Scrap yards and small steelworks that we service keep asking for the same machine, and we want to build it ourselves: a fixed, electrically powered hydraulic grab crane that stands on the floor and feeds a shear, a baler or a bin. The scrap is bulky and mixed: beams, engine blocks, car parts, no turnings. Think 40 a year. It has to handle 800 kg over its whole working area, pick off the floor with the grab hanging straight down at 6.5 m from the slewing axis, and drop over the 2.5 m side of a bin. The grab should open to at least 1.1 m. Fully loaded at full reach, half a turn may take 12 seconds, and both crane and grab must be able to keep turning the same way all day.

The sites are cramped. Nothing behind the slewing axis may swing out past 2.1 m. The foundations are already standard: twelve M24 anchors on a 770 mm circle. Supply is 380 V three-phase, 50 Hz, and the motor may be 37 kW at most. Our truck lifts 3.5 t, so keep it under that without oil. It stands outdoors in dust and rain, in air up to 40 °C.

The operator stands outside the crane's circle with a remote control. If a hose bursts or the power fails, neither arm nor load may come down. Our own fitters will look after it on site with hand tools, so pins, hoses and cylinders must come off without cutting anything. I'd like to stay near €40,000 each in parts and shop time. Tell me where that pinches.

# The design

**What the loads come to**

The hardest case is the arm stretched out with the grab held level, its middle about 8 m from the slewing axis. The 800 kg then gives 63 kN m and the arm's own weight about 60 more, so the base sees about 120 kN m. The worst anchor pulls 2 × 120 / (12 × 0.385) = 52 kN, or 147 MPa on an M24's 353 mm². Whether your anchors' grade and their hold in the concrete allow that has to be checked before release. The moment of inertia about the slewing axis is about 90,000 kg m².

**Fitting the tail inside 2.1 m**

1. *The power unit turns with the crane.* On the floor it would need an oil swivel on the slewing axis, beside the electrical slip ring that the controls need anyway. On the turntable, a slip ring alone gives endless turning.

2. *The motor lies across the tail.* Motor, bell housing and pump are 1,210 mm long. Pointing backwards from the tank's rear wall, 960 mm behind the axis, they would reach 2.17 m. Laid across, the farthest corner swings at 1.88 m.

3. *The oil tank is part of the frame.* It is a welded box of 1,500 × 280 × 390 mm behind the deck. The two 20 mm cheeks that hold the boom are welded to it. Baffles under the cheeks back the tank's wall where the motor tray's ribs lean on it.

**Turning 800 kg at 8 m**

4. *Ring and drive.* A bought four-point ball ring with a 1,020 mm raceway carries the turntable. A 100 cm³ motor turns it through a 19:1 gearbox and a 15-to-84 tooth mesh: 244 N m × 19 × 5.6, less losses, is 24 kN m. That brings the full load to 4 rpm in 1.6 s. A spring-applied brake holds it.

5. *Anchors.* Their circle lies inside the base drum, under the deck. They are tightened before the turntable goes on. A covered 190 mm hand hole in the deck is slewed over each one to check it.

**An arm that reaches the floor and the bin**

6. *Bent boom, 4,500 mm between pins.* With the lift cylinders' upper pins on a straight line between the boom's pins, 90° of travel needs 0.68 m of stroke from a cylinder that closes to 0.86 m. One with that stroke is about 1.1 m closed. Raising the pins to a knee, 460 mm above that line, makes room for 640 mm of stroke.

7. *Lift.* Two 90 mm cylinders push 318 kN at 25 MPa. With the boom 30° up, that is 140 kN m against 116 asked. At the worst angle the load asks 22 of the 25 MPa. The cylinders stand 97 mm outside the webs' middle, so each brings 159 kN × 97 mm = 15 kN m of bending. One 130 mm tube right through the boom takes it across, so the webs needn't.

8. *Stick, 3,050 mm.* One 140 mm cylinder on the boom works the stick's heel. Stretched out, it pulls 307 kN on 0.2 m, 61 kN m, against 48 for load, grab and stick.

9. *Closed boxes.* Slewing with the stick hanging twists the boom, and open plates would give way to that. The boom is 250 mm wide, with 8 mm webs and 10 mm flanges; the stick is 190 mm wide, with 6 and 8. The boom's nose must be a fork to take the stick, so its plates are 25 mm thick, and a V-folded baffle carries the closed box into it.

10. *Tilt.* A 90 mm cylinder drives the head through two rockers and a link. It gives 88 kN × 0.24 m = 21 kN m; the level grab with its load asks 9.4. Curled right in, I estimate 12.7 kN m against 10.6.

**A grab for bulky scrap**

11. *Four tines, not two jaws.* Two jaws close tighter but ride up on beams. Each tine has its own 63 mm cylinder, all piped in parallel, so each closes until it meets scrap. A cylinder pushes 62 kN on 0.087 m, 5.4 kN m, or 9 kN at a tip 0.6 m from its hinge.

12. *Rotator.* A crossed-roller ring with outside teeth is driven by a 160 cm³ motor: 290 N m × 5.33 = 1.5 kN m, or 2.4 kN sideways at the open tips. A two-way oil swivel lets it turn endlessly.

**Oil, power and what holds the load**

13. *Pump.* 140 L/min at 28 MPa would take 65 kW. A power-limited pump gives full flow up to about 16 MPa and 79 L/min at 28 within 37 kW, before losses.

14. *Holding valves sit on the cylinders*, with no hose between. Stick and tilt have one on each port, because their load changes sides.

15. *Heat.* The cooler sheds 0.38 kW/K × 37 K = 14 kW, and the tank a little more. In 40 °C air that keeps the oil under 80 °C if no more than 15 kW turns to heat; how much does in steady work is still to be calculated.

16. *Lines.* Steel pipes, 18 × 3 mm, run along boom and stick in bolted clamps. Hoses bridge the joints and link the pipes to cylinders, motors and valves. Most neighbouring pipe ends are staggered by 50 mm and the rest lie 44 mm apart, so a spanner reaches each nut.

17. *Control.* A radio receiver drives six solenoid valve sections. There are no position sensors: the operator steers by eye and the cylinders' ends are the stops.

**Making 40 a year**

- Frames are S355 plate, with S235 for the tank and motor tray, laser-cut, folded or rolled, and welded. Casting patterns for knee, nose and heads wouldn't pay at 40 sets. The 30 mm deck and base top are plasma-cut.
- Flange splices are V-welded on backing strips, from outside only.
- Pivot bosses are turned from hollow bar and bored in line after welding and, except on the hardened tines, stress relief. The slewing ring's seats are faced 4 mm deep then, the rotator's 2 mm.
- Pins are 42CrMo4, induction-hardened and ground, and run in pressed bronze bushes behind dust seals, or in the cylinders' own bushed eyes.
- Tine shells are 450 HB wear plate. The tips are investment castings in 42CrMo4, hardened at the point and left tough at the weld.
- Bought: cylinders, rings, drives, motor-pump set, valves, cooler, slip ring, swivel, radio transmitter, and control and power cabinets.

**Putting it up, and taking it apart**

1. Anchor the base. Press the slewing ring's upper dowel on the bench, so that the press doesn't load the balls; then bolt on ring and turntable.
2. Fit slip ring, slew drive, tank fittings, power unit, valves and cabinet.
3. Pin on the boom, lift cylinders, stick cylinder, stick, tilt cylinder and linkage.
4. Build the grab with its rotator and head on the bench, and pin it on.
5. Connect hoses, grease, fill, bleed, and test with 1,000 kg.

Arm pins are locked by cross bolts and grab pins by a nut, so a fitter removes them with spanners. Every pivot has a grease nipple.

**Check against the brief**

- 800 kg over the working area: the cylinders have the force by calculation; the structure's stresses, so far worked out only for knee tube and boom foot, and the fatigue of its welds must be calculated before release, then structure and curled-in tilt tested.
- Floor picking at 6.5 m: met, 7.4 m with the grab hanging.
- Bin side of 2.5 m: met, 2.9 m under the closed grab at 6.5 m radius, and more closer in.
- Opening of 1.1 m: met, 1.26 m.
- Half a turn in 12 s: about 9 s by calculation, to be tested.
- Endless turning of crane and grab: met, by a 150 A slip ring for the motor's 72 A and by the grab's oil swivel.
- Tail within 2.1 m: met, 1.88 m.
- Anchors, 380 V and 37 kW: met, with twelve 26 mm holes on a 770 mm circle and a 37 kW, 380 V motor, which must be ordered for 50 Hz.
- Under 3.5 t without oil: estimated at 3.1 t, to be weighed.
- Outdoors, up to 40 °C: seals and cooler are provided, the control cabinet is IP54 and the terminal box IP66. Motor, slip ring and the other electrical parts still need a rating against dust and rain; oil temperature to be tested.
- Remote control: the receiver is fitted. Its hand-held transmitter has two joysticks for slew, boom, stick and tilt, two paddles for rotator and tines, and a stop button. The floor-standing power cabinet holds an isolator whose key comes out only when it is off, a 100 A breaker with phase relay, a contactor, a 37 kW soft starter with overload relay, a 6 A breaker for the controls and the main stop button. Both are bought, and neither is drawn.
- Burst hose or power failure: valves and brake are in place, to be tested.
- Service with hand tools: met for pins, hoses and cylinders, though the stick cylinder weighs 97 kg and needs a hoist. Tine shells and tips are welded, so replacing those means cutting.
- €40,000: not costed; that takes quotes for the bought units and a count of shop hours. Cut plate and no position sensors serve it. I expect the pinch in the bought units: rings, drives, pump set and cylinders.

A weak spot stays open: the anchors can be checked only one at a time. If that won't do for your fitters, the deck needs more hand holes.

Two others could hurt anyone inside the crane's circle. The closed tines leave gaps of up to about 0.19 m, so small pieces fall out. At full load and reach the slew runs on about 18° after the lever is released. Before release, the circle therefore needs a fence whose gates open only with the key that switches the crane off, after the load is set down. This need is missed. Half open, the tines reach about 8.5 m from the slewing axis, and a gripped beam sticks out farther. The fence's line and height, and its gates for people, trucks and the machine that the crane feeds, have to be worked out for each site. It takes floor on a cramped site. The model doesn't have this fence or its gates.

design.py (build123d, millimetres) builds the pieces and their assembly, and ends with product, the parts list, where each made piece names the folder of its shop programs. Its other words: bodies: what moves as one, the first standing still; joins: how the copies of a body hold; joints: a tree, each at 0 in the pose drawn; stops: copies that meet at the end of a range; loops: pins that close a linkage; couples: gears, screws, belts and cables; cables: drawn only; order: each copy with the way it comes from, and how far; show: about six seconds of the product at work; stands: false if it is held, hung or bolted down; mounted: what a wall, door or bench holds; carries: the load of its use; yearly: how many are made in a year; spec: the ratings, loads, sizes and flows of such a product; drives: what moves each axis; tools: tool points with their payload. Part 1 of 5:

FILE: design.py
"""Stationary electro-hydraulic grab crane: slew, boom, stick, tilt, rotator and a four-tine peel grapple."""

import math
from collections import namedtuple

from build123d import *


# ---------------------------------------------------------------- Axes
# Each link is drawn in its own side view: x along it, y up, z across the machine.
FOOT = (50, 650)  # boom foot pin, from the slew axis and the floor
BOOM, BOOM_ANGLE = 4500, 12.2
STICK, STICK_ANGLE = 3050, -28
HEAD_PINS, HEAD_ANGLE = 265, 10
LIFT_BASE = (400, 325)  # on the turntable
KNEE, STICK_BASE = (1240, 460), (3145, 435)  # on the boom
HEEL, TILT_BASE, ROCKER_PIN = (-380, 8), (1645, 236), (2855, 15)  # on the stick
ROCKER, LINK = 365, 300  # between their pins
TINE_HINGE, TINE_BASE = (642, 137), (520, 184)  # on the tower, from the head's upper pin
TINE_ROD = (325, 220)  # on the tine
ROTATOR_ANGLE = 2
TINE_OPEN = (0, 8, 33, 40)  # top, near, bottom, far: piped in parallel, each tine settles by itself
PAYLOAD = 800  # kg
BOOM_RANGE, STICK_RANGE, TILT_RANGE, TINE_RANGE = (-25, 65), (-110, 0), (-150, 0), (-1, 65)

# ---------------------------------------------------------------- Pivots
Pivot = namedtuple("Pivot", "pin bush bush_length tube tube_bore spigot flange neck flats bolt")
MAIN = Pivot(60, 70, 60, 100, 64, 80, 100, 86, 80, 12)  # foot, elbow, lift cylinders
HEAVY = MAIN._replace(spigot=72, flange=90)  # stick cylinder
SMALL = Pivot(50, 60, 60, 80, 53, 64, 80, 70, 64, 10)  # tilt cylinder, linkage
GRAB = Pivot(30, 38, 40, 60, 32, 44, 60, None, None, None)
PIN_PLAY, SIDE_PLAY = 0.12, 1
BUSH_PRESS, BUSH_CLOSING = 0.09, 0.08  # oversize of a bush, and how far pressing closes its bore
SEAM, BOSS_PLAY = 0.1, 0.8  # fit-up gap of curved seams; oversize of a boss's hole
ROOT_FACE, BEVEL, BACKING, BACKING_T = 1, 30, 40, 6  # flange splices: a V, welded through on a backing strip
PILOT_PLAY = 0.15  # a side, between a slewing ring and the step that centres it
BOLT_PLAY, BUSH_TAPER = 0.5, 0.5
DOWEL_PRESS = 0.03  # one of a dowel's two holes is reamed under size
LEAD_IN, PIN_LEAD_IN, BUSH_LEAD_IN = 1, 2, 2
EAR = 20  # all plates that carry a collar, but for the boom's fork
COLLAR_FLANGE, COLLAR, CROSS_BOLT = 12, 45, 29  # from the plate's outer face
FLAT_STEP = 3  # the flats for the cross bolt end above the flange
RING_PROUD = 8
SEAL, SEAL_ROOM, SEAL_LIP = 5, 6, 0.7  # dust seal ahead of each bush, and its lip's grip on the pin
GROOVE_WIDTH, GROOVE_DEPTH = 4, 1  # grease groove
NIPPLE_THREAD = 8
PIN_HEAD, PIN_HEAD_HEIGHT, PIN_THREAD, PIN_THREAD_LENGTH = 48, 6, 20, 32  # grapple pins
PIN_END_PLAY, PIN_LAND, PIN_RELIEF, PIN_RELIEF_LENGTH = 0.8, 2, 16.4, 4  # the land centres the washer
PIN_FLAT, KEEPER_PLAY, KEEPER_R, KEEPER_LENGTH = 18, 0.3, 27, 30  # a flat on the head lies against a welded keeper
KNEE_TUBE, KNEE_NECK = 130, 104  # 75 MPa between the webs at the lift cylinders' 318 kN
KNEE_BORE, KNEE_SOCKET, KNEE_PIN = 56, 140, 200  # each lift eye has its own pin, in a socket of the tube
KNEE_CAP, KNEE_CAP_T, KNEE_BOLT, KNEE_TAP_DEPTH, KNEE_DRILL_DEPTH = 80, 10, 16, 36, 42

# ---------------------------------------------------------------- Base and slewing ring
BASE_R, BASE_FOOT_T, BASE_TOP_T, BASE_HEIGHT, BASE_TOP_BORE = 570, 20, 30, 148, 880
DRUM_R, DRUM_T = 560, 12
FACING = 4  # the ring's two seats are cut so deep after welding, flat to 0.15
RING_Z = BASE_HEIGHT - FACING
ANCHORS, ANCHOR_R, ANCHOR_HOLE = 12, 385, 26  # for M24 foundation bolts, drawn up before the turntable goes on
GROUT_HOLES, GROUT_HOLE_R, GROUT_HOLE = 4, 250, 180
GUSSETS, GUSSET_T, GUSSET_FOOT, GUSSET_TOP = 12, 12, 380, 445
RING_R, RING_HEIGHT, RING_STEP, RACE_R, RACE_GAP, BALL, BALLS = 580, 60, 10, 510, 3, 30, 60
RING_SCREWS, RING_SCREW_R, RING_SCREW_SINK = 36, 470, 22
STUDS, STUD_R, STUD, STUD_PROUD = 36, 548, 110, 45
SLEW_DOWEL, SLEW_DOWEL_LENGTH, SLEW_DOWEL_ANGLE = 12, 40, 55  # one clocks each ring, and stands half in it
SLEW_MODULE, SLEW_TEETH, SLEW_PINION = 10, 84, 15
SLEW_DRIVE_X = -SLEW_MODULE * (SLEW_TEETH - SLEW_PINION) / 2
DRIVE_SPIGOT, DRIVE_FLANGE, DRIVE_FLANGE_T, DRIVE_SCREWS, DRIVE_SCREW_R = 180, 240, 20, 8, 106
SLEW_MOTOR_SCREWS = (84, 84)
SLIP_RING, SLIP_PILOT, SLIP_SCREW_R = 140, 100, 88
STAY_FOOT, STAY_TIP, STAY_TOP, STAY_T = 140, 70, 195, 8
TERMINAL_ANGLE, TERMINAL_R, TERMINAL_SIZE, TERMINAL_LUGS = 165, 690, (180, 300, 80), 330  # outside the drum, on a tongue of the foot
TONGUE_END, TONGUE_WIDTH, GLAND, GLAND_Z = 790, 420, 50, 62
BASE_EARTH, DECK_EARTH = (750, 190), (180, 60)  # on the tongue, and between the cheeks

# ---------------------------------------------------------------- Turntable
DECK_T = 30
DECK_Z = RING_Z + RING_STEP + RING_HEIGHT - FACING
DECK_TOP = DECK_Z + DECK_T
HAND_HOLE, HAND_HOLE_R, HAND_HOLE_ANGLE, DECK_COVER, DECK_COVER_SCREW_R = 190, 410, 75, 240, 107
CHEEK_Y = 130  # inner face
CHEEK_TAIL, CHEEK_RISE, CHEEK_PEAK, CHEEK_KNEE = 615, -540, (30, 765, 50), (310, 410)
CHEEK_WINDOW, CHEEK_WINDOW_SIZE = (-215, 425), 80
BAND_Z, BAND_T = 590, 8
LIFT_Y, EYE_WIDTH = 212, 60
LUG_Y = LIFT_Y + EYE_WIDTH / 2 + SIDE_PLAY
LUG_R, LUG_TOE, WING_END = 56, 440, 295
FRONT_X, FRONT_HEIGHT, BRACE_X, BRACE_HEIGHT, CROSS_T = 270, 150, -130, 250, 15
TANK_FRONT, TANK_REAR, TANK_BOTTOM, TANK_TOP, TANK_LENGTH, TANK_T, TANK_BEND = -680, -960, 110, 500, 1500, 6, 12
TANK_X = (TANK_FRONT + TANK_REAR) / 2
TAIL_WIDTH, TAIL_HEIGHT, TAIL_T, TAIL_WINDOW = 480, 140, 12, (230, 84)
PORT, PORT_BORE, PORT_T, PORT_SCREW_R = 160, 90, 20, 66  # tank flanges
O_RING, O_RING_CORD, O_RING_GROOVE = 100, 4, (5.3, 3.1)  # squeezed by 22%
BLIND_TAP, BLIND_DRILL = 13, 16  # M8 holes that stay clear of the oil
DRAIN_Y, DRAIN_BOSS, DRAIN_BOSS_T, DRAIN_THREAD, DRAIN_PITCH = 600, 50, 20, 20, 1.5
CLEANOUT_Y, FILTER_Y, FILLER_Y = -560, 290, 480
SUCTION = (CLEANOUT_Y, 210)  # 247 under the level of 135 L, and beyond both baffles from the return
COVER_T = 5
VALVE_X, VALVE_PAD, VALVE_PAD_T, VALVE_SCREWS = -770, (130, 250), 20, (80, 152)
VALVE_SECTIONS, VALVE_PITCH, VALVE_HEIGHT, VALVE_PORTS = 6, 38, 90, (23, 67)
TRAY_REAR, TRAY_FRONT, TRAY_Y, TRAY_T, TRAY_BEND, TRAY_LIP = -1580, -965, (-420, 1000), 10, 25, 120  # it stands clear of the tank
BAFFLE_Y = CHEEK_Y + EAR / 2  # under the cheeks
TRAY_RIB_TOP, TRAY_RIB_KNEE, CABLE_HOLE_AT, CABLE_HOLE = 260, -1160, (-1030, 400), 50
TRAY_TOP = TANK_BOTTOM + TRAY_T
MOTOR_X, MOTOR_Y, MOTOR_Z = -1275, 480, 380  # middle of its flange
MOTOR_FEET, RAIL_SCREWS = (149, 435), 500  # IEC 225S
BELL, PUMP = 250, 260
COOLER, COOLER_SCREWS, COOLER_CORE = (320, 197), (650, 50), (520, 90, 300)  # behind the tray, on its lip
CABINET, CABINET_SIZE, CABINET_SCREWS = (-1430, -305), (220, 140, 320), (160, 176)  # on the tray
CABINET_VENT, CABINET_VENTS = (90, 6), (30, 42, 54, 266, 278, 290)  # slots over filter mats
TEE_Z, TEE_SCREWS = 350, 210

# ---------------------------------------------------------------- Boom: outer faces as (x, y, radius)
BOOM_TOP = [(0, 110), (1215, 690, 600), (4170, 148)]
BOOM_BOTTOM = [(40, -92), (1165, 272, 700), (4150, -70, 100), (4290, -68)]
BOOM_WIDTH, BOOM_FLANGE_T, BOOM_WEB_Y, BOOM_WEB_T, DOUBLER_T = 250, 10, 107, 8, 8
BOOM_SPLICE, TOP_SPLICE, BOTTOM_SPLICE, FORK_START = 1420, 1540, 2000, 4110  # plates of 3000 at most; no two splices share a section
FORK_T = 25  # its collars end inside the plate, and are welded in the recess
FORK_BEVEL = 10  # on both faces of the fork's butt
FOOT_R, NOSE_R, FORK_Y = 86, 64, 105
BOOM_BAFFLES, BAFFLE_T = (70, 1750, 2870, 3190), 8
TOP_END = 4240  # the top plate runs on under the stick's heel
NOSE_APEX, NOSE_T, NOSE_BEND = (4414, 2), 10, 25  # the nose baffle's fold lies between the stick's two end positions
NOSE_LAP, NOSE_DRAIN, NOSE_DRAIN_AT = 5, 12, 20  # its ends lie just inside the flanges; its drain, from the lower end
FOOT_DOUBLER, FOOT_NOTCH = 280, (190, 75)
KNEE_DOUBLER, KNEE_NOTCHES = (780, 1700), ((950, 385), (1450, 440))
KNEE_STUD, KNEE_STUD_AT = 25, (1455, 360)
NOSE_DOUBLER, NOSE_NOTCH = 3840, (3985, 95)
DOUBLER_MARGIN = 14
BOOM_LUG_Y, BOOM_LUG_FOOT, BOOM_LUG_R = 31, (2860, 3210), 82

# ---------------------------------------------------------------- Stick
STICK_TOP = [(-445, 110), (-445, 332, 85), (2995, 76)]
STICK_BOTTOM = [(75, -38), (2995, -58)]
STICK_TONGUE = 34.7  # the bottom plate runs on between the sides, and is welded to the elbow boss
STICK_WIDTH, STICK_FLANGE_T, STICK_WEB_Y, STICK_WEB_T = 190, 8, 79, 6
STICK_SPLICE, STICK_TOP_SPLICE = 150, 260
HEEL_R, ELBOW_R, TIP_R = 57, 66, 55
STICK_BAFFLES, STICK_BAFFLE_T = (95, 1645, 2960), 6
ELBOW_DOUBLER = [(350, -18), (25, 172), (-295, 152), (-240, 68, -12), (-430, 90)]
TIP_DOUBLER, TIP_NOTCH = 2600, (2730, 20)
TILT_LUG_Y, TILT_LUG_FOOT, TILT_LUG_R = 55, (1380, 1800), 48
NIPPLE_WINDOW = 30
BOSS_HALF = FORK_Y - SIDE_PLAY

# ---------------------------------------------------------------- Linkage and head
ROCKER_WIDTH, ROCKER_BOW, ROCKER_R = 68, 45, 46
LINK_Y, LINK_T, LINK_DEPTH, LINK_WEB, LINK_WEB_T = 65, 15, 64, (105, 245), 10
HEAD_FACE, HEAD_FLANGE_T, HEAD_R = 215, 20, 175
HEAD_EAVES, HEAD_CHIN, HEAD_TOE = 127, -120, (-20, -365, 10)
HEAD_SLOT, HEAD_SLOT_SIZE, HEAD_CROSS = (160, -3), (170, 60), (28, -140)
HOOD_TOP, HOOD_HALF, HOOD_T, HOOD_BEND, HOOD_REAR = 250, 58, 6, 12, 28
HOOD_WINDOWS, HOOD_WINDOW_HEIGHT = ((78, 16), (158, 56)), 70  # middle along the head, width
CHIN_LENGTH, CHIN_T = 150, 10
GUARD_T, GUARD_WIDTH, PINION_GUARD_R, PINION_GUARD_T = 5, 43, 46, 4
ROTATOR_MODULE, ROTATOR_TEETH, ROTATOR_PINION = 4, 80, 15
ROTATOR_MOTOR_R = ROTATOR_MODULE * (ROTATOR_TEETH + ROTATOR_PINION) / 2
ROTATOR_FACE, ROTATOR_HEIGHT, ROTATOR_STEP, ROTATOR_BORE = HEAD_FACE + HEAD_FLANGE_T, 45, 6, 148
ROTATOR_RACE_R, ROTATOR_GAP, ROLLER, ROLLERS = 113, 2, 20, 34  # C0a 940 kN, against 750 with the tilt cylinder stalled on the tine tips
ROTATOR_FACING = 2  # the ring's two seats are cut so deep after welding
ROTATOR_SEAT = ROTATOR_FACE - ROTATOR_FACING
ROTATOR_SCREWS, TOWER_SCREWS, ROTATOR_INNER_R, ROTATOR_OUTER_R = 16, 12, 90, 137
ROTATOR_DOWEL, ROTATOR_DOWEL_LENGTH = 10, 30  # half in the ring
MOTOR_SPIGOT, MOTOR_SEAT, MOTOR_SCREWS = 82.55, 82.6, 106.4  # SAE A two-bolt flange
SWIVEL, SWIVEL_ROTOR, SWIVEL_EARS, SWIVEL_FLOAT = 80, 70, 112, 2
GUARD_NIPPLE_ANGLE = 225  # greases the teeth

# ---------------------------------------------------------------- Grapple
TINES = 4
TOWER_SEAT = ROTATOR_SEAT + ROTATOR_STEP + ROTATOR_HEIGHT
TOWER_FACE, TOWER_R, TOWER_FLANGE_T, TOWER_T = TOWER_SEAT - ROTATOR_FACING, 165, 20, 15
NECK, NECK_T, NECK_END, NECK_RIB_T = 220, 8, 410, 10
NECK_HOLE, NECK_HOLE_ROWS, NECK_HOLE_ANGLE = 18.5, (335, 360), 30  # a row for each way of the oil; each hole steadies its adapter
SHOULDER_R = 127
COLUMN, COLUMN_T, COLUMN_CORNER, COLUMN_END, FLOOR_T = 180, 10, 20, 705, 12
TOWER_EAR_Y, TOWER_EAR_T, TOWER_EAR_R = 55, 15, 40
RIB_Y, RIB_T, RIB_CREST = 41, 10, 117
SHELL_CENTRE, SHELL_R, SHELL_T, SHELL_START, SHELL_END, SHELL_NECK = (315, -90), 232, 8, 132, 36, 120
SHELL_HALF, SHELL_WIDEST = 195, 110  # half its width, and the angle at which it is widest
BACK_CENTRE, BACK_R, BACK_T, BACK_START, BACK_END = (262, -92), 357, 8, 70, 37
WING_ANGLE, WING_SIZE, WING_T = 112, (115, 62), 8  # gussets between rib and shell
TINE_HALF = 54
TIP_BASE, TIP_LAND = (-10, 90), 6  # along its seat
TIP_SOFT = 35  # from the seat: left tough, for the weld; beyond it the point is hardened
TIP_SECTIONS = (((-26, -40), (39, -82), 32), ((-50, -80), (-20, -120), 20), ((-93, -140), (-86, -152), 7))  # inner edge, outer edge, half the width
TINE_GUARD, TINE_GUARD_ANGLE, TINE_GUARD_LENGTH, TINE_GUARD_LEGS, TINE_GUARD_T, TINE_GUARD_BEND = (78, 246), 12, 255, (80, 40), 5, 10

# ---------------------------------------------------------------- Cylinders, pipes and hoses
# cap: base pin to the bottom of the bore; block: base pin to the valve block; rise, wide: its size; side: where block and pipe lie, about the barrel
# Bores and strokes are sized for the payload and the ranges
Ram = namedtuple("Ram", "bore barrel rod closed stroke cap piston gland pin eye base_width eye_width block rise wide side")
LIFT_RAM = Ram(90, 108, 50, 1080, 640, 95, 100, 95, 60, 96, 60, 60, 480, 55, 76, 90)
STICK_RAM = Ram(140, 160, 63, 1080, 630, 122, 108, 95, 60, 100, 60, 140, 160, 50, 84, -40)
TILT_RAM = Ram(90, 105, 50, 945, 595, 75, 100, 95, 50, 84, 108, 60, 130, 26, 44, -75)
TINE_RAM = Ram(63, 76, 35, 343, 140, 48, 44, 48, 30, 56, 108, 80, 62, 20, 56, 0)
TILT_VALVE_SIDE, TILT_VALVE_PIPE = 90, 245  # the piston side's own holding valve, and where its pipe ends
PORT_PITCH, TINE_PORT_PITCH = 44, 32  # room for a spanner between two hose nuts
PIPE, PIPE_WALL, PIPE_RISE, PIPE_BEND = 18, 3, 25, 150
BOOM_PIPES, RAM_PIPE, BOOM_PIPE_ENDS, RAM_PIPE_END = (64, 104, 144), 22, (380, 4370), 2720
STAGGER = 50  # every other pipe is set on by so much, so that no nut lies beside another
JOG, JOG_AT, JOG_ANGLE = 75, 3720, 15
BOOM_CLAMPS, BOOM_CLAMP_SCREWS, BRACKET_AT, BRACKET_SCREWS = (720, 1800, 2600), (-124, -43, 43, 124), 4330, 124
STICK_PIPES, TILT_PIPE_ENDS, HEAD_PIPE_ENDS = (30, 70, 110), (220, 1590), (270, 2360)  # below the stick's top
STICK_CLAMPS = ((325, 0), (1515, 0), (475, 1), (2200, 1))  # place, and the upper of the two pipes
CLAMP_T, CLAMP_CAP_T, NOTCH, BRACKET_LEG = 20, 8, 18.5, (14, 120)
UNION, UNION_SOCKET, UNION_FLATS = 55, 12, 27
HOSE, GRAB_HOSE, MAIN_HOSE, SUCTION_HOSE, PILOT_HOSE = 20, 16, 32, 64, 13  # outside
TINE_HOSE_CROWN, TINE_HOSE_LEAN = (405, 275, 80), 1  # on the tower with the tine shut, and its shift for each degree of opening


# ================================================================ Geometry
def polar(radius, angle, about=(0, 0)):
    return about[0] + radius * math.cos(math.radians(angle)), about[1] + radius * math.sin(math.radians(angle))


def heading(a, b):
    return math.degrees(math.atan2(b[1] - a[1], b[0] - a[0]))


def turn_at(a, b, c):
    """Degrees by which a line turns left at b."""
    return (heading(b, c) - heading(a, b) + 180) % 360 - 180


def shifted(line, by):
    """The line moved to its left, with concentric bends."""
    inner = []
    for a, b, c in zip(line, line[1:], line[2:]):
        turn = turn_at(a, b, c)
        corner = polar(by / math.cos(math.radians(turn / 2)), heading(a, b) + 90 + turn / 2, b)
        inner.append((*corner, b[2] - by * math.copysign(1, turn)))
    return [polar(by, heading(*line[:2]) + 90, line[0]), *inner, polar(by, heading(*line[-2:]) + 90, line[-1])]


def leg_at(line, x):
    return next(((a, b) for a, b in zip(line, line[1:]) if x <= b[0]), line[-2:])


def on(line, x):
    a, b = leg_at(line, x)
    return x, a[1] + (b[1] - a[1]) * (x - a[0]) / (b[0] - a[0])


def between(line, start, end):
    return [on(line, start), *(corner for corner in line[1:-1] if start < corner[0] < end), on(line, end)]


def standing(line, x):
    """A frame on the line at x, with its own x along the line."""
    return Pos(*on(line, x)) * Rot(0, 0, heading(*leg_at(line, x)))


def rounded(corners):
    """A sketch through corners (x, y) or (x, y, radius)."""
    with BuildSketch() as sketch:
        Polygon(*[corner[:2] for corner in corners], align=None)
        for x, y, radius in (corner for corner in corners if len(corner) == 3):
            fillet(sketch.vertices().sort_by_distance((x, y, 0))[0], radius)
    return sketch.sketch


def band(line, thickness):
    """The edge of a bent plate that lies to the left of the line."""
    return rounded([*line, *shifted(line, thickness)[::-1]])


def belt(*points):
    """A sketch drawn tight, anticlockwise, round points (x, y) and discs (x, y, radius); a negative radius is a hollow."""
    points = [(*point, 0)[:3] for point in points]
    nexts = points[1:] + points[:1]
    ways = [heading(a, b) - math.degrees(math.asin((b[2] - a[2]) / math.dist(a[:2], b[:2]))) for a, b in zip(points, nexts)]
    with BuildSketch() as sketch:
        with BuildLine():
            for disc, following, way_in, way_out in zip(points, nexts, ways[-1:] + ways, ways):
                if radius := disc[2]:
                    sweep = (way_out - way_in) % math.copysign(360, radius)
                    ThreePointArc(*[polar(radius, way_in - 90 + sweep * share, disc) for share in (0, 0.5, 1)])
                Line(polar(radius, way_out - 90, disc), polar(following[2], way_out - 90, following))
        make_face()
    return sketch.sketch


def discs(line):
    """A line's corners, as a belt runs round them."""
    bends = []
    for a, b, c in zip(line, line[1:], line[2:]):
        turn = turn_at(a, b, c)
        radius = math.copysign(b[2], turn)
        bends.append((*polar(radius / math.cos(math.radians(turn / 2)), heading(a, b) + 90 + turn / 2, b), radius))
    return [line[0], *bends, line[-1]]


def sector(centre, radius, thickness, start, end):
    """The edge of a rolled plate, from its inner radius."""
    with BuildSketch() as sketch:
        with BuildLine():
            for r in (radius, radius + thickness):
                ThreePointArc(*[polar(r, angle, centre) for angle in (start, (start + end) / 2, end)])
            for angle in (start, end):
                Line(polar(radius, angle, centre), polar(radius + thickness, angle, centre))
        make_face()
    return sketch.sketch


def half_section(corners):
    """Corners (radius, z), ready to revolve about z."""
    return Plane.XZ * rounded(corners)


def gear(module, teeth, tip, root, thinner):
    """Involute teeth of 20 degrees, the first on +x; tip and root in modules from the pitch circle."""
    pitch = module * teeth / 2
    base = pitch * math.cos(math.radians(20))

    def involute(r):
        pressure = math.acos(min(base / r, 1))
        return math.tan(pressure) - pressure

    def half(r):
        return math.degrees((math.pi * module / 2 - thinner) / (2 * pitch) + involute(pitch) - involute(r))

    low, high = pitch - root * module, pitch + tip * module
    flank = (max(low, base), pitch, high)
    edges = []
    for at in (360 * k / teeth for k in range(teeth)):
        for side in (-1, 1):
            edges.append(Edge.make_three_point_arc(*[polar(r, at + side * half(r)) for r in flank]))
            if low < base:
                edges.append(Edge.make_line(polar(low, at + side * half(low)), polar(base, at + side * half(low))))
        edges.append(Edge.make_line(polar(high, at - half(high)), polar(high, at + half(high))))
        edges.append(Edge.make_line(polar(low, at + half(low)), polar(low, at + 360 / teeth - half(low))))
    with BuildSketch() as sketch:
        add(Face(Wire.combine(edges, 1e-6)[0]))
    return sketch.sketch


def circle_of(count, radius, first=0):
    return [polar(radius, first + 360 * k / count) for k in range(count)]


def corners_of(size, about=(0, 0)):
    return [(about[0] + i * size[0] / 2, about[1] + j * size[1] / 2) for i in (-1, 1) for j in (-1, 1)]


UP = (Align.CENTER, Align.CENTER, Align.MIN)
DOWN = (Align.CENTER, Align.CENTER, Align.MAX)
CLEAR = {8: 9, 10: 11, 12: 13.5, 16: 17.5, 20: 22}  # ISO 273, medium
PITCH = {8: 1.25, 10: 1.5, 12: 1.75, 16: 2, 20: 2.5}

# ---------------------------------------------------------------- Lines and patterns that follow from the sizes
BOOM_ROOF, BOOM_FLOOR = shifted(BOOM_TOP, -BOOM_FLANGE_T - SEAM), shifted(BOOM_BOTTOM, BOOM_FLANGE_T + SEAM)
STICK_ROOF, STICK_FLOOR = shifted(STICK_TOP, -STICK_FLANGE_T - SEAM), shifted(STICK_BOTTOM, STICK_FLANGE_T + SEAM)
KNEE_TOP = between(BOOM_TOP, BOOM_TOP[0][0], TOP_SPLICE)
LONG_TOP = between(BOOM_TOP, TOP_SPLICE + SEAM, TOP_END)
KNEE_BOTTOM = between(BOOM_BOTTOM, BOOM_BOTTOM[0][0], BOTTOM_SPLICE)
LONG_BOTTOM = between(BOOM_BOTTOM, BOTTOM_SPLICE + SEAM, BOOM_BOTTOM[-1][0])
NOSE_BAFFLE = [on(BOOM_FLOOR, BOOM_BOTTOM[-1][0] - NOSE_LAP), (*NOSE_APEX, NOSE_BEND + NOSE_T), on(BOOM_ROOF, TOP_END - NOSE_LAP)]
HEEL_TOP = [*STICK_TOP[:2], on(STICK_TOP, STICK_TOP_SPLICE)]
LONG_STICK_TOP = [on(STICK_TOP, STICK_TOP_SPLICE + SEAM), STICK_TOP[-1]]
STICK_BOTTOM_LENGTH = math.dist(*STICK_BOTTOM)
TANK_HOOD = [(TANK_REAR + TANK_T / 2, TANK_TOP), (TANK_FRONT, TANK_TOP, TANK_BEND + TANK_T), (TANK_FRONT, TANK_BOTTOM + TANK_T)]
TANK_PAN = [(TANK_FRONT - TANK_T / 2, TANK_BOTTOM), (TANK_REAR, TANK_BOTTOM, TANK_BEND + TANK_T), (TANK_REAR, TANK_TOP - TANK_T)]
TRAY = [(TRAY_REAR, TRAY_TOP + TRAY_LIP), (TRAY_REAR, TANK_BOTTOM, TRAY_BEND + TRAY_T), (TRAY_FRONT, TANK_BOTTOM, TRAY_BEND + TRAY_T), (TRAY_FRONT, TRAY_TOP + TRAY_LIP)]
HOOD_EAVES, HOOD_FOOT = HEAD_EAVES + 2.9, FORK_Y + EAR - 3  # its slanted edge stands on the head's side
HOOD = [(HOOD_EAVES, -HOOD_FOOT), (HOOD_TOP, -HOOD_HALF, HOOD_BEND + HOOD_T), (HOOD_TOP, HOOD_HALF, HOOD_BEND + HOOD_T), (HOOD_EAVES, HOOD_FOOT)]
GUARD_HALF = RIB_Y + RIB_T + TINE_GUARD_T + SEAM / 2
TINE_GUARD_LINE = [(-GUARD_HALF, -TINE_GUARD_LEGS[0]), *((y, 0, TINE_GUARD_BEND + TINE_GUARD_T) for y in (-GUARD_HALF, GUARD_HALF)), (GUARD_HALF, -TINE_GUARD_LEGS[0])]
GUARD_GAP, PINION_GUARD_ARC = 12.5, 111  # half angles
TIP_SEAT = polar(SHELL_R + SHELL_T, SHELL_END, SHELL_CENTRE), polar(BACK_R + BACK_T, BACK_END, BACK_CENTRE)  # the tip is butted on these two edges
TIP_SLANT = heading(*TIP_SEAT)
PIPE_LINE = shifted(BOOM_TOP, PIPE_RISE)
STUD_PLACES = circle_of(STUDS, STUD_R)
RING_SCREW_PLACES = circle_of(RING_SCREWS, RING_SCREW_R, 180 / RING_SCREWS)  # clear of the gussets
BASE_DOWELS, DECK_DOWELS = [polar(RING_SCREW_R, SLEW_DOWEL_ANGLE - 180 / RING_SCREWS)], [polar(STUD_R, SLEW_DOWEL_ANGLE)]
HEAD_DOWELS, TOWER_DOWELS, RACE_NIPPLE = [(ROTATOR_INNER_R, 0)], [polar(ROTATOR_OUTER_R, 60)], (-ROTATOR_INNER_R, 0)
# The slewing rings' seats, from radius to radius; the wall of each centres its ring.
BASE_SEAT, DECK_SEAT = (BASE_TOP_BORE / 2, RACE_R - RACE_GAP + PILOT_PLAY), (RACE_R + RACE_GAP - PILOT_PLAY, RING_R)
HEAD_SEAT, TOWER_FLANGE_SEAT = (ROTATOR_BORE / 2 - 2, ROTATOR_RACE_R - ROTATOR_GAP + PILOT_PLAY), (ROTATOR_RACE_R + ROTATOR_GAP - PILOT_PLAY, TOWER_R)
DRIVE_SCREW_PLACES, DRIVE_DOWELS = circle_of(DRIVE_SCREWS, DRIVE_SCREW_R, 180 / DRIVE_SCREWS), circle_of(4, DRIVE_SCREW_R, 45)
SLIP_SCREW_PLACES = circle_of(4, SLIP_SCREW_R, 45)
HAND_HOLE_AT = polar(HAND_HOLE_R, HAND_HOLE_ANGLE)
DECK_COVER_SCREWS = circle_of(4, DECK_COVER_SCREW_R, 45)
AT_TONGUE = Rot(0, 0, TERMINAL_ANGLE)
TERMINAL_SCREW_PLACES = [polar(side * TERMINAL_LUGS / 2, TERMINAL_ANGLE + 90, polar(TERMINAL_R, TERMINAL_ANGLE)) for side in (-1, 1)]
BASE_EARTH_PLACE = polar(BASE_EARTH[1], TERMINAL_ANGLE + 90, polar(BASE_EARTH[0], TERMINAL_ANGLE))
CABINET_SCREW_PLACES = corners_of(CABINET_SCREWS, CABINET)
COOLER_SCREW_PLACES = corners_of(COOLER_SCREWS, COOLER)
RAIL_SCREW_PLACES = [(MOTOR_X + side * RAIL_SCREWS / 2, MOTOR_Y + foot) for foot in MOTOR_FEET for side in (-1, 1)]
PORT_SCREW_PLACES = circle_of(4, PORT_SCREW_R, 45)
INNER_SCREW_PLACES = circle_of(ROTATOR_SCREWS, ROTATOR_INNER_R, 180 / ROTATOR_SCREWS)
OUTER_SCREW_PLACES = circle_of(TOWER_SCREWS, ROTATOR_OUTER_R, 180 / TOWER_SCREWS)
MOTOR_SCREW_PLACES = [(ROTATOR_MOTOR_R, side * MOTOR_SCREWS / 2) for side in (-1, 1)]
SWIVEL_PEGS, ROTOR_SCREW_PLACES = circle_of(2, SWIVEL_EARS / 2), circle_of(2, SWIVEL_EARS / 2, 90)
NECK_HOLES = [(360 * k / TINES + side * NECK_HOLE_ANGLE, z) for k in range(TINES) for side, z in zip((1, -1), NECK_HOLE_ROWS)]
AT_NECK_HOLES = [Pos(0, 0, z) * Rot(0, 0, angle) * Rot(0, 90, 0) for angle, z in NECK_HOLES]
O_RING_GROOVE_R = (O_RING / 2, O_RING / 2 + O_RING_GROOVE[0])
BRACKET_MIDDLE = BOOM_PIPES[1] + JOG
TWIN_PITCH = STICK_PIPES[1] - STICK_PIPES[0]


# ================================================================ Base
def cut_seat(radii, face, depth):
    """A slewing ring's seat in the plate at hand; a negative depth goes down from that face."""
    with BuildSketch() as ring:
        Circle(radii[1])
        Circle(radii[0], mode=Mode.SUBTRACT)
    extrude(Plane.XY.offset(face) * ring.sketch, depth, mode=Mode.SUBTRACT)


def make_base_foot():
    with BuildPart() as foot:
        with BuildSketch():
            Circle(BASE_R)
            with Locations(AT_TONGUE):
                RectangleRounded(TONGUE_END, TONGUE_WIDTH, 20, align=(Align.MIN, Align.CENTER))
            with PolarLocations(GROUT_HOLE_R, GROUT_HOLES, TERMINAL_ANGLE + 45):
                Circle(GROUT_HOLE / 2, mode=Mode.SUBTRACT)
            with PolarLocations(ANCHOR_R, ANCHORS, HAND_HOLE_ANGLE):
                Circle(ANCHOR_HOLE / 2, mode=Mode.SUBTRACT)
        extrude(amount=BASE_FOOT_T)
        with Locations(*TERMINAL_SCREW_PLACES, BASE_EARTH_PLACE):
            Hole(8 / 2)
    return foot.part


DRUM_HEIGHT = BASE_HEIGHT - BASE_FOOT_T - BASE_TOP_T
DRUM_ARC = 180 - math.degrees(SEAM / DRUM_R)  # two halves


def make_base_drum():
    with BuildPart() as drum:
        extrude(sector((0, 0), DRUM_R - DRUM_T, DRUM_T, 0, DRUM_ARC), DRUM_HEIGHT)
    return drum.part


def make_rear_drum():
    """The half by the terminal box, with the hole for its gland"""
    with BuildPart() as drum:
        add(make_base_drum())
        with Locations(Pos(0, 0, GLAND_Z - BASE_FOOT_T) * Rot(-90, 0, 0)):
            Cylinder(GLAND / 2, DRUM_R, align=UP, mode=Mode.SUBTRACT)
    return drum.part


def make_base_gusset():
    wall, snipe = DRUM_R - DRUM_T - SEAM, 15
    with BuildPart() as gusset:
        extrude(rounded([(GUSSET_FOOT, 0), (wall - snipe, 0), (wall, snipe), (wall, DRUM_HEIGHT - snipe), (wall - snipe, DRUM_HEIGHT), (GUSSET_TOP, DRUM_HEIGHT), (GUSSET_FOOT, snipe)]), GUSSET_T)
    return gusset.part


def make_slip_ring_stay():
    """A blade that keeps the slip ring's core from turning, and leaves it free to lift out."""
    height = STAY_TOP - BASE_FOOT_T
    with BuildPart() as stay:
        extrude(rounded([(-STAY_FOOT / 2, 0), (STAY_FOOT / 2, 0), (STAY_TIP / 2, height, 8), (-STAY_TIP / 2, height, 8)]), STAY_T)
    return stay.part


def make_base_top():
    with BuildPart() as top:
        with BuildSketch():
            Circle(BASE_R)
            Circle(BASE_TOP_BORE / 2, mode=Mode.SUBTRACT)
        extrude(amount=BASE_TOP_T)
        cut_seat(BASE_SEAT, BASE_TOP_T, -FACING)
        for places, diameter in ((RING_SCREW_PLACES, 20), (BASE_DOWELS, SLEW_DOWEL - DOWEL_PRESS)):
            with Locations(*places):
                Hole(diameter / 2)
    return top.part


# ================================================================ Turntable
DECK_TAPS_M12 = [(SLEW_DRIVE_X + x, y) for x, y in DRIVE_SCREW_PLACES]
DECK_TAPS_M8 = [*SLIP_SCREW_PLACES, DECK_EARTH, *((HAND_HOLE_AT[0] + x, HAND_HOLE_AT[1] + y) for x, y in DECK_COVER_SCREWS)]
DECK_REAMED = [(DECK_DOWELS, SLEW_DOWEL), ([(SLEW_DRIVE_X + x, y) for x, y in DRIVE_DOWELS], SLEW_DOWEL - DOWEL_PRESS)]


def make_deck():
    with BuildPart() as deck:
        with BuildSketch():
            Circle(RING_R)
            Circle(SLIP_PILOT / 2 + 2, mode=Mode.SUBTRACT)
            with Locations(HAND_HOLE_AT):
                Circle(HAND_HOLE / 2, mode=Mode.SUBTRACT)  # slewed over each anchor and ring screw in turn, to check them
            with Locations((SLEW_DRIVE_X, 0)):
                Circle(DRIVE_SPIGOT / 2 + 2, mode=Mode.SUBTRACT)  # room to set the pinion's backlash before the drive is dowelled
        extrude(amount=DECK_T)
        cut_seat(DECK_SEAT, 0, FACING)
        for places, diameter in ((STUD_PLACES, CLEAR[20]), *DECK_REAMED, (DECK_TAPS_M12, 12), (DECK_TAPS_M8, 8)):
            with Locations(*places):
                Hole(diameter / 2)
    return deck.part


def make_cover(diameter, screws):
    with BuildPart() as cover:
        with BuildSketch():
            Circle(diameter / 2)
            with Locations(*screws):
                Circle(CLEAR[8] / 2, mode=Mode.SUBTRACT)
        extrude(amount=COVER_T)
    return cover.part


def make_deck_cover():
    return make_cover(DECK_COVER, DECK_COVER_SCREWS)


def boss_holes(diameter, *places):
    """Holes for bosses of that diameter, in the sketch at hand; a boss rests on its hole's lower edge."""
    with Locations(*[(x, y + BOSS_PLAY / 2 - SEAM / 2) for x, y in places]):
        Circle((diameter + BOSS_PLAY) / 2, mode=Mode.SUBTRACT)


CHEEK_REAR = TANK_REAR + 2 * TAIL_T


def make_cheek():
    with BuildPart() as cheek:
        with BuildSketch():
            add(belt((TANK_FRONT, DECK_TOP), (LUG_TOE, DECK_TOP), (*LIFT_BASE, LUG_R), CHEEK_KNEE, CHEEK_PEAK,
                     (CHEEK_RISE, CHEEK_TAIL), (CHEEK_REAR, CHEEK_TAIL), (CHEEK_REAR, TANK_TOP), (TANK_FRONT, TANK_TOP)))
            boss_holes(MAIN.spigot, FOOT, LIFT_BASE)
            with Locations(CHEEK_WINDOW):
                RectangleRounded(CHEEK_WINDOW_SIZE, CHEEK_WINDOW_SIZE, 10, mode=Mode.SUBTRACT)
        extrude(amount=EAR)
    return cheek.part


def make_cheek_band():
    """Doubles the cheek's peak round the foot pin."""
    inset, foot = 8, BAND_Z - 10
    with BuildPart() as doubler:
        with BuildSketch():
            add(belt((CHEEK_REAR + inset, foot), (FOOT[0] + 140, foot), (*CHEEK_PEAK[:2], CHEEK_PEAK[2] - inset),
                     (CHEEK_RISE, CHEEK_TAIL - inset), (CHEEK_REAR + inset, CHEEK_TAIL - inset)))
            boss_holes(MAIN.flange + 2 * inset, FOOT)
        extrude(amount=BAND_T)
    return doubler.part


def make_lift_lug():
    with BuildPart() as lug:
        with BuildSketch():
            add(belt((FRONT_X + CROSS_T, DECK_TOP), (LUG_TOE, DECK_TOP), (*LIFT_BASE, LUG_R), (FRONT_X + CROSS_T, LIFT_BASE[1] - 20)))
            boss_holes(MAIN.spigot, LIFT_BASE)
        extrude(amount=EAR)
    return lug.part


def cross_plate(height):
    """Between the cheeks, sniped to clear their welds."""
    return rounded([(-CHEEK_Y + 15, 0), (CHEEK_Y - 15, 0), (CHEEK_Y, 15), (CHEEK_Y, height), (-CHEEK_Y, height), (-CHEEK_Y, 15)])


TEE_SCREW_PLACES = [(side * TEE_SCREWS / 2, TEE_Z - DECK_TOP) for side in (-1, 1)]


def make_front_plate():
    with BuildPart() as plate:
        extrude(cross_plate(FRONT_HEIGHT), CROSS_T)
        with Locations(*TEE_SCREW_PLACES):
            Hole(8 / 2)
    return plate.part


def make_front_wing():
    """Ties the outer lift lug to the cheek."""
    with BuildPart() as wing:
        with BuildSketch() as outline:
            Rectangle(WING_END - CHEEK_Y - EAR, FRONT_HEIGHT, align=(Align.CENTER, Align.MIN))
            chamfer(outline.vertices().group_by(Axis.Y)[0], 15)
        extrude(amount=CROSS_T)
    return wing.part


def make_brace():
    with BuildPart() as plate:
        with BuildSketch():
            add(cross_plate(BRACE_HEIGHT))
            with Locations((0, 0.6 * BRACE_HEIGHT)):
                RectangleRounded(200, 120, 30, mode=Mode.SUBTRACT)
        extrude(amount=CROSS_T)
    return plate.part


def make_tail_plate():
    with BuildPart() as plate:
        with BuildSketch():
            Rectangle(TAIL_WIDTH, TAIL_HEIGHT, align=(Align.CENTER, Align.MIN))
            with Locations((0, 18 + TAIL_WINDOW[1] / 2)):
                RectangleRounded(*TAIL_WINDOW, 15, mode=Mode.SUBTRACT)
        extrude(amount=TAIL_T)
    return plate.part


TOP_PORTS = (CLEANOUT_Y, FILTER_Y, FILLER_Y)


def make_tank_hood():
    """Top and front of the oil tank."""
    with BuildPart() as hood:
        extrude(band(TANK_HOOD, -TANK_T), TANK_LENGTH / 2, both=True)
        with Locations(*[Pos(TANK_X, TANK_TOP, -y) * Rot(90, 0, 0) for y in TOP_PORTS]):
            Cylinder(PORT_BORE / 2, 4 * TANK_T, mode=Mode.SUBTRACT)
    return hood.part


def make_tank_pan():
    """Bottom and back of the oil tank."""
    with BuildPart() as pan:
        extrude(band(TANK_PAN, -TANK_T), TANK_LENGTH / 2, both=True)
        with Locations(Pos(TANK_REAR, SUCTION[1], -SUCTION[0]) * Rot(0, 90, 0)):
            Cylinder(PORT_BORE / 2, 4 * TANK_T, mode=Mode.SUBTRACT)
        with Locations(Pos(TANK_X, TANK_BOTTOM, -DRAIN_Y) * Rot(90, 0, 0)):
            Cylinder(DRAIN_THREAD / 2 + 2, 4 * TANK_T, mode=Mode.SUBTRACT)
    return pan.part


TANK_INSIDE = (TANK_FRONT - TANK_REAR - 2 * TANK_T - SEAM, TANK_TOP - TANK_BOTTOM - 2 * TANK_T - SEAM)


def tank_section():
    x, y = TANK_INSIDE[0] / 2, TANK_INSIDE[1] / 2
    return rounded([(-x, -y, TANK_BEND), (x, -y), (x, y, TANK_BEND), (-x, y)])


def make_tank_end():
    with BuildPart() as end:
        extrude(tank_section(), TANK_T)
    return end.part


def make_tank_baffle():
    """Calms the oil, and ties each cheek to a rib of the tray; the notch in its foot lets the tank drain."""
    with BuildPart() as baffle:
        with BuildSketch():
            add(tank_section())
            with Locations((TANK_INSIDE[0] / 2, -TANK_INSIDE[1] / 2)):
                Circle(25, mode=Mode.SUBTRACT)
            with GridLocations(0, TANK_INSIDE[1] - 130, 1, 2):
                RectangleRounded(180, 90, 20, mode=Mode.SUBTRACT)
        extrude(amount=TANK_T)
    return baffle.part


def blind_taps(places, face):
    with Locations(*[(x, y, face) for x, y in places]):
        Cylinder(8 / 2, BLIND_TAP, align=DOWN, mode=Mode.SUBTRACT)
        Cylinder(6.8 / 2, BLIND_DRILL, align=DOWN, mode=Mode.SUBTRACT)


def make_tank_flange():
    with BuildPart() as flange:
        with BuildSketch():
            Circle(PORT / 2)
            Circle(PORT_BORE / 2, mode=Mode.SUBTRACT)
        extrude(amount=PORT_T)
        with BuildSketch(Plane.XY.offset(PORT_T)):
            Circle(O_RING_GROOVE_R[1])
            Circle(O_RING_GROOVE_R[0], mode=Mode.SUBTRACT)
        extrude(amount=-O_RING_GROOVE[1], mode=Mode.SUBTRACT)
        blind_taps(PORT_SCREW_PLACES, PORT_T)
    return flange.part


def make_tank_cover():
    return make_cover(PORT, PORT_SCREW_PLACES)


def make_drain_boss():
    with BuildPart() as boss:
        Cylinder(DRAIN_BOSS / 2, DRAIN_BOSS_T, align=UP)
        Hole(DRAIN_THREAD / 2)
    return boss.part


def make_valve_pad():
    with BuildPart() as pad:
        with BuildSketch():
            RectangleRounded(*VALVE_PAD, 10)
        extrude(amount=VALVE_PAD_T)
        blind_taps(corners_of(VALVE_SCREWS), VALVE_PAD_T)
    return pad.part


def make_motor_tray():
    """A channel that carries the power unit across its two ribs."""
    with BuildPart() as tray:
        extrude(Plane.XY.offset(-TRAY_Y[1]) * band(TRAY, TRAY_T), TRAY_Y[1] - TRAY_Y[0])
        for places, diameter in ((RAIL_SCREW_PLACES, CLEAR[16]), (CABINET_SCREW_PLACES, 8)):
            with Locations(*[Pos(x, TRAY_TOP, -y) * Rot(90, 0, 0) for x, y in places]):
                Cylinder(diameter / 2, 3 * TRAY_T, mode=Mode.SUBTRACT)
        with Locations(*[Pos(TRAY_REAR, z, -y) * Rot(0, 90, 0) for y, z in COOLER_SCREW_PLACES]):
            Cylinder(8 / 2, 3 * TRAY_T, mode=Mode.SUBTRACT)
    return tray.part


def make_tray_rib():
    """Carries a cheek on behind the tank: it hangs on the tail plate, and leans on the tank only where a baffle backs the wall."""
    front, rear, lip = TRAY_FRONT - TRAY_T - SEAM, TRAY_REAR + TRAY_T + SEAM, TRAY_TOP + TRAY_LIP + SEAM
    tail, relief = CHEEK_REAR - TAIL_T, 15
    with BuildPart() as rib:
        with BuildSketch():
            add(rounded([(rear + TRAY_BEND, TRAY_TOP), (front - TRAY_BEND, TRAY_TOP), (front, TRAY_TOP + TRAY_BEND), (front, lip), (TANK_REAR, lip), (TANK_REAR, TANK_TOP - 2 * relief),
                         (TANK_REAR - relief, TANK_TOP - relief), (TANK_REAR - relief, TANK_TOP + relief, 10), (tail, TANK_TOP + relief), (tail, CHEEK_TAIL), (tail - 80, CHEEK_TAIL, 30),
                         (TRAY_RIB_KNEE, TRAY_RIB_TOP, 40), (rear, TRAY_RIB_TOP), (rear, TRAY_TOP + TRAY_BEND)]))
            with Locations(CABLE_HOLE_AT):
                Circle(CABLE_HOLE / 2, mode=Mode.SUBTRACT)
        extrude(amount=EAR)
    return rib.part


# ================================================================ Boom
def make_boom_leg_side():
    end = BOOM_SPLICE - SEAM
    with BuildPart() as side:
        with BuildSketch():
            add(belt((0, 0, FOOT_R), *discs(between(BOOM_FLOOR, 40, end)), *discs(between(BOOM_ROOF, 0, end)[::-1])))
            boss_holes(MAIN.tube, (0, 0))
            boss_holes(KNEE_TUBE, KNEE)
        extrude(amount=BOOM_WEB_T)
    return side.part


def make_boom_side():
    with BuildPart() as side:
        extrude(rounded([*between(BOOM_FLOOR, BOOM_SPLICE, FORK_START), *between(BOOM_ROOF, BOOM_SPLICE, FORK_START)[::-1]]), BOOM_WEB_T)
    return side.part

def fork_blank():
    start = FORK_START + SEAM
    with BuildPart() as blank:
        with BuildSketch():
            add(belt(*discs(between(BOOM_FLOOR, start, BOOM_BOTTOM[-1][0] + 5)), (BOOM, 0, NOSE_R), on(BOOM_ROOF, BRACKET_AT + 40), on(BOOM_ROOF, start)))
            boss_holes(MAIN.spigot, (BOOM, 0))
        extrude(amount=FORK_T)
    return blank.part


def make_boom_fork():
    """Its butt is welded from both sides, before the box is closed."""
    with BuildPart() as fork:
        add(fork_blank())
        chamfer(fork.faces().sort_by(Axis.X)[0].edges().filter_by(Axis.Y), FORK_BEVEL)
    return fork.part


def flange_blank(line, thickness, width):
    """A top or bottom plate with square ends; the line is its outer face, and a negative thickness lies to its right."""
    with BuildPart() as blank:
        extrude(band(line, thickness), width / 2, both=True)
    return blank.part


def splice_frame(line, thickness, end):
    """On the outer face at the line's first (0) or last (-1) point: x runs into the plate, z out of that face."""
    along, out = (heading(*line[:2]), heading(*line[:2])) if end == 0 else (heading(*line[:-3:-1]), heading(*line[-2:]))
    return Plane((*line[end][:2], 0), x_dir=(*polar(1, along), 0), z_dir=(*polar(1, out - math.copysign(90, thickness)), 0))


def make_flange(line, thickness, width, end):
    """Bevelled at that end, for its splice."""
    depth = abs(thickness) - ROOT_FACE
    with BuildPart() as flange:
        add(flange_blank(line, thickness, width))
        with BuildSketch(Plane(splice_frame(line, thickness, end).location * Plane.XZ.location)):
            Polygon((0, -depth), (depth * math.tan(math.radians(BEVEL)), 0), (0, 0), align=None)
        extrude(amount=width, both=True, mode=Mode.SUBTRACT)
    return flange.part


KNEE_TOP_PLATE, BOOM_TOP_PLATE = (KNEE_TOP, -BOOM_FLANGE_T, BOOM_WIDTH, -1), (LONG_TOP, -BOOM_FLANGE_T, BOOM_WIDTH, 0)
KNEE_BOTTOM_PLATE, BOOM_BOTTOM_PLATE = (KNEE_BOTTOM, BOOM_FLANGE_T, BOOM_WIDTH, -1), (LONG_BOTTOM, BOOM_FLANGE_T, BOOM_WIDTH, 0)
HEEL_TOP_PLATE, STICK_TOP_PLATE = (HEEL_TOP, -STICK_FLANGE_T, STICK_WIDTH, -1), (LONG_STICK_TOP, -STICK_FLANGE_T, STICK_WIDTH, 0)


def make_knee_top():
    return make_flange(*KNEE_TOP_PLATE)


def make_boom_top():
    return make_flange(*BOOM_TOP_PLATE)


def make_knee_bottom():
    return make_flange(*KNEE_BOTTOM_PLATE)


def make_boom_bottom():
    return make_flange(*BOOM_BOTTOM_PLATE)


def make_backing(half):
    """Lies under a splice from web to web, so that the V is welded through from outside."""
    with BuildPart() as strip:
        Box(BACKING, 2 * half, BACKING_T, align=UP)
    return strip.part


def make_boom_backing():
    return make_backing(BOOM_WEB_Y)


def baffle_span(floor, roof, x, thickness):
    return max(on(floor, x + k)[1] for k in (0, thickness)), min(on(roof, x + k)[1] for k in (0, thickness))


def make_baffle(span, half, thickness):
    """Keeps a box square; its sniped corners clear the long welds and vent the box."""
    with BuildPart() as baffle:
        with BuildSketch() as outline:
            Rectangle(2 * half, round(span[1] - span[0] - 0.05, 1), align=(Align.CENTER, Align.MAX))
            chamfer(outline.vertices(), 12)
        extrude(amount=thickness)
    return baffle.part


BOOM_SPANS = [baffle_span(BOOM_FLOOR, BOOM_ROOF, x, BAFFLE_T) for x in BOOM_BAFFLES]


def make_foot_baffle():
    """Closes the box at the foot boss, between the inner doublers, where the boom's twist goes into the pin."""
    return make_baffle(BOOM_SPANS[0], BOOM_WEB_Y - DOUBLER_T - SEAM, BAFFLE_T)


def make_knee_baffle():
    return make_baffle(BOOM_SPANS[1], BOOM_WEB_Y, BAFFLE_T)


def make_anchor_baffle():
    """Holds down the tail of the stick cylinder's lugs."""
    return make_baffle(BOOM_SPANS[2], BOOM_WEB_Y, BAFFLE_T)


def make_lug_baffle():
    return make_baffle(BOOM_SPANS[3], BOOM_WEB_Y, BAFFLE_T)


def make_nose_baffle():
    """Folded to a V and welded all round: it carries the closed box on into the fork, and takes the stick's twist when the crane slews."""
    foot, fold, _ = NOSE_BAFFLE
    slope = heading(foot, fold)
    with BuildPart() as baffle:
        extrude(band(NOSE_BAFFLE, NOSE_T), FORK_Y, both=True)
        with Locations(Pos(*polar(NOSE_DRAIN_AT, slope, foot)) * Rot(0, 0, slope) * Rot(90, 0, 0)):
            Hole(NOSE_DRAIN / 2, NOSE_T)
    return baffle.part


DOUBLER_ROOF, DOUBLER_FLOOR = shifted(BOOM_ROOF, -DOUBLER_MARGIN), shifted(BOOM_FLOOR, DOUBLER_MARGIN)


def make_foot_doubler():
    """One on each face of each web: 24 of plate round the foot boss, at 92 MPa when lifting and slewing."""
    floor, roof = between(DOUBLER_FLOOR, 40, FOOT_DOUBLER), between(DOUBLER_ROOF, 0, FOOT_DOUBLER)
    with BuildPart() as doubler:
        with BuildSketch():
            add(belt((0, 0, FOOT_R - DOUBLER_MARGIN), *floor, (*polar(30, 20, FOOT_NOTCH), -30), *roof[::-1]))
            boss_holes(MAIN.tube, (0, 0))
        extrude(amount=DOUBLER_T)
    return doubler.part


def make_knee_stud():
    with BuildPart() as stud:
        Cylinder(KNEE_STUD / 2, KNEE_STUD, align=UP)
    return stud.part


def make_knee_doubler():
    """Laps the splice; its fishtails spread the stress."""
    with BuildPart() as doubler:
        with BuildSketch():
            add(rounded([*between(DOUBLER_FLOOR, *KNEE_DOUBLER), (*KNEE_NOTCHES[1], 30), *between(DOUBLER_ROOF, *KNEE_DOUBLER)[::-1], (*KNEE_NOTCHES[0], 30)]))
            boss_holes(KNEE_TUBE, KNEE)
        extrude(amount=DOUBLER_T)
    return doubler.part


def make_nose_doubler():
    with BuildPart() as doubler:
        extrude(rounded([*between(DOUBLER_FLOOR, NOSE_DOUBLER, FORK_START), *between(DOUBLER_ROOF, NOSE_DOUBLER, FORK_START)[::-1], (*NOSE_NOTCH, 20)]), DOUBLER_T)
    return doubler.part


def make_boom_lug():
    with BuildPart() as lug:
        with BuildSketch():
            add(belt(*between(BOOM_TOP, *BOOM_LUG_FOOT), (*STICK_BASE, BOOM_LUG_R)))
            boss_holes(HEAVY.spigot, STICK_BASE)
        extrude(amount=EAR)
    return lug.part


# ================================================================ Stick
def make_heel_side():
    end, rear = STICK_SPLICE - SEAM, STICK_ROOF[0][0]
    with BuildPart() as side:
        with BuildSketch():
            add(belt((rear + HEEL_R, HEEL[1], HEEL_R), (-110, HEEL[1] - HEEL_R), (0, 0, ELBOW_R), on(STICK_FLOOR, STICK_BOTTOM[0][0] - 5), on(STICK_FLOOR, end),
                     *discs([on(STICK_ROOF, end), *STICK_ROOF[1::-1]])))
            boss_holes(MAIN.tube, (0, 0))
            boss_holes(HEAVY.spigot, HEEL)
        extrude(amount=STICK_WEB_T)
    return side.part


def make_stick_side():
    end = STICK_TOP[-1][0] + 5
    with BuildPart() as side:
        with BuildSketch():
            add(belt(*between(STICK_FLOOR, STICK_SPLICE, end), (STICK, 0, TIP_R), *between(STICK_ROOF, STICK_SPLICE, end)[::-1]))
            boss_holes(SMALL.tube, ROCKER_PIN, (STICK, 0))
        extrude(amount=STICK_WEB_T)
    return side.part


def make_heel_top():
    return make_flange(*HEEL_TOP_PLATE)


def make_stick_top():
    return make_flange(*STICK_TOP_PLATE)


def make_stick_backing():
    return make_backing(STICK_WEB_Y)


def make_stick_bottom():
    with BuildPart() as bottom:
        Box(STICK_BOTTOM_LENGTH, STICK_WIDTH, STICK_FLANGE_T, align=(Align.MIN, Align.CENTER, Align.MIN))
        Box(STICK_TONGUE, 2 * (STICK_WEB_Y - SEAM), STICK_FLANGE_T, align=(Align.MAX, Align.CENTER, Align.MIN))
        with Locations((ROCKER_PIN[0] - STICK_BOTTOM[0][0], 0)):
            Hole(NIPPLE_WINDOW / 2)
    return bottom.part


STICK_SPANS = [baffle_span(STICK_FLOOR, STICK_ROOF, x, STICK_BAFFLE_T) for x in STICK_BAFFLES]


def make_root_baffle():
    return make_baffle(STICK_SPANS[0], STICK_WEB_Y, STICK_BAFFLE_T)


def make_middle_baffle():
    return make_baffle(STICK_SPANS[1], STICK_WEB_Y, STICK_BAFFLE_T)


def make_tip_baffle():
    return make_baffle(STICK_SPANS[2], STICK_WEB_Y, STICK_BAFFLE_T)


def make_elbow_doubler():
    """One plate round both bosses: it carries the stick cylinder's force from the heel to the elbow."""
    with BuildPart() as doubler:
        with BuildSketch():
            add(belt(*ELBOW_DOUBLER, (*HEEL, HEEL_R - 6), (-105, -42), (0, 0, ELBOW_R - 6), (62, -18)))
            boss_holes(MAIN.tube, (0, 0))
            boss_holes(HEAVY.spigot, HEEL)
        extrude(amount=DOUBLER_T)
    return doubler.part


def make_tip_doubler():
    roof, floor, end = shifted(STICK_ROOF, -4), shifted(STICK_FLOOR, 4), STICK_TOP[-1][0]
    with BuildPart() as doubler:
        with BuildSketch():
            add(belt(*between(floor, TIP_DOUBLER, end), (STICK, 0, TIP_R - 4), *between(roof, TIP_DOUBLER, end)[::-1], (*TIP_NOTCH, -12)))
            boss_holes(SMALL.tube, ROCKER_PIN, (STICK, 0))
        extrude(amount=DOUBLER_T)
    return doubler.part


def make_tilt_lug():
    rear, front = between(STICK_TOP, *TILT_LUG_FOOT)
    with BuildPart() as lug:
        with BuildSketch():
            add(belt(rear, front, (front[0], front[1] + 10), (TILT_BASE[0] + 125, TILT_BASE[1] + 10, -65), (*TILT_BASE, TILT_LUG_R),
                     (rear[0] + 55, rear[1] + 255, -245), (rear[0], rear[1] + 10)))
            boss_holes(SMALL.spigot, TILT_BASE)
        extrude(amount=EAR)
    return lug.part


# ================================================================ Bosses, bushes and pins
def bore_through(diameter, start, end):
    """The cut for a bore with a lead-in at each end."""
    r = diameter / 2
    return [(r + LEAD_IN, end), (r, end - LEAD_IN), (r, start + LEAD_IN), (r + LEAD_IN, start)]


def boss_outside(size, spigot, flange):
    """z = 0 is the face of the plate that the flange lies on."""
    s, f = size.spigot / 2, size.flange / 2
    return [(s - LEAD_IN, -spigot), (s, LEAD_IN - spigot), (s, 0), (f, 0), (f, flange - LEAD_IN), (f - LEAD_IN, flange)]


def make_ring(size, spigot, flange):
    with BuildPart() as ring:
        revolve(half_section([*boss_outside(size, spigot, flange), *bore_through(size.pin, -spigot, flange)]), Axis.Z)
    return ring.part


def make_collar(size, spigot, top=COLLAR):
    """A boss with a neck, through which a cross bolt locks the pin."""
    neck = size.neck / 2
    with BuildPart() as collar:
        revolve(half_section([*boss_outside(size, spigot, COLLAR_FLANGE), (neck, COLLAR_FLANGE), (neck, top - LEAD_IN), (neck - LEAD_IN, top), *bore_through(size.pin, -spigot, top)]), Axis.Z)
        with Locations(*[(side * (size.flats / 2 + 5), 0, COLLAR_FLANGE + FLAT_STEP) for side in (-1, 1)]):
            Box(10, size.neck, top, align=UP, mode=Mode.SUBTRACT)
        with Locations((0, 0, CROSS_BOLT)):
            Cylinder((size.bolt + BOLT_PLAY) / 2, size.flange, rotation=(0, 90, 0), mode=Mode.SUBTRACT)
    return collar.part


STICK_SKIN, BOOM_SKIN = STICK_WEB_Y + STICK_WEB_T + DOUBLER_T, BOOM_WEB_Y + BOOM_WEB_T + DOUBLER_T
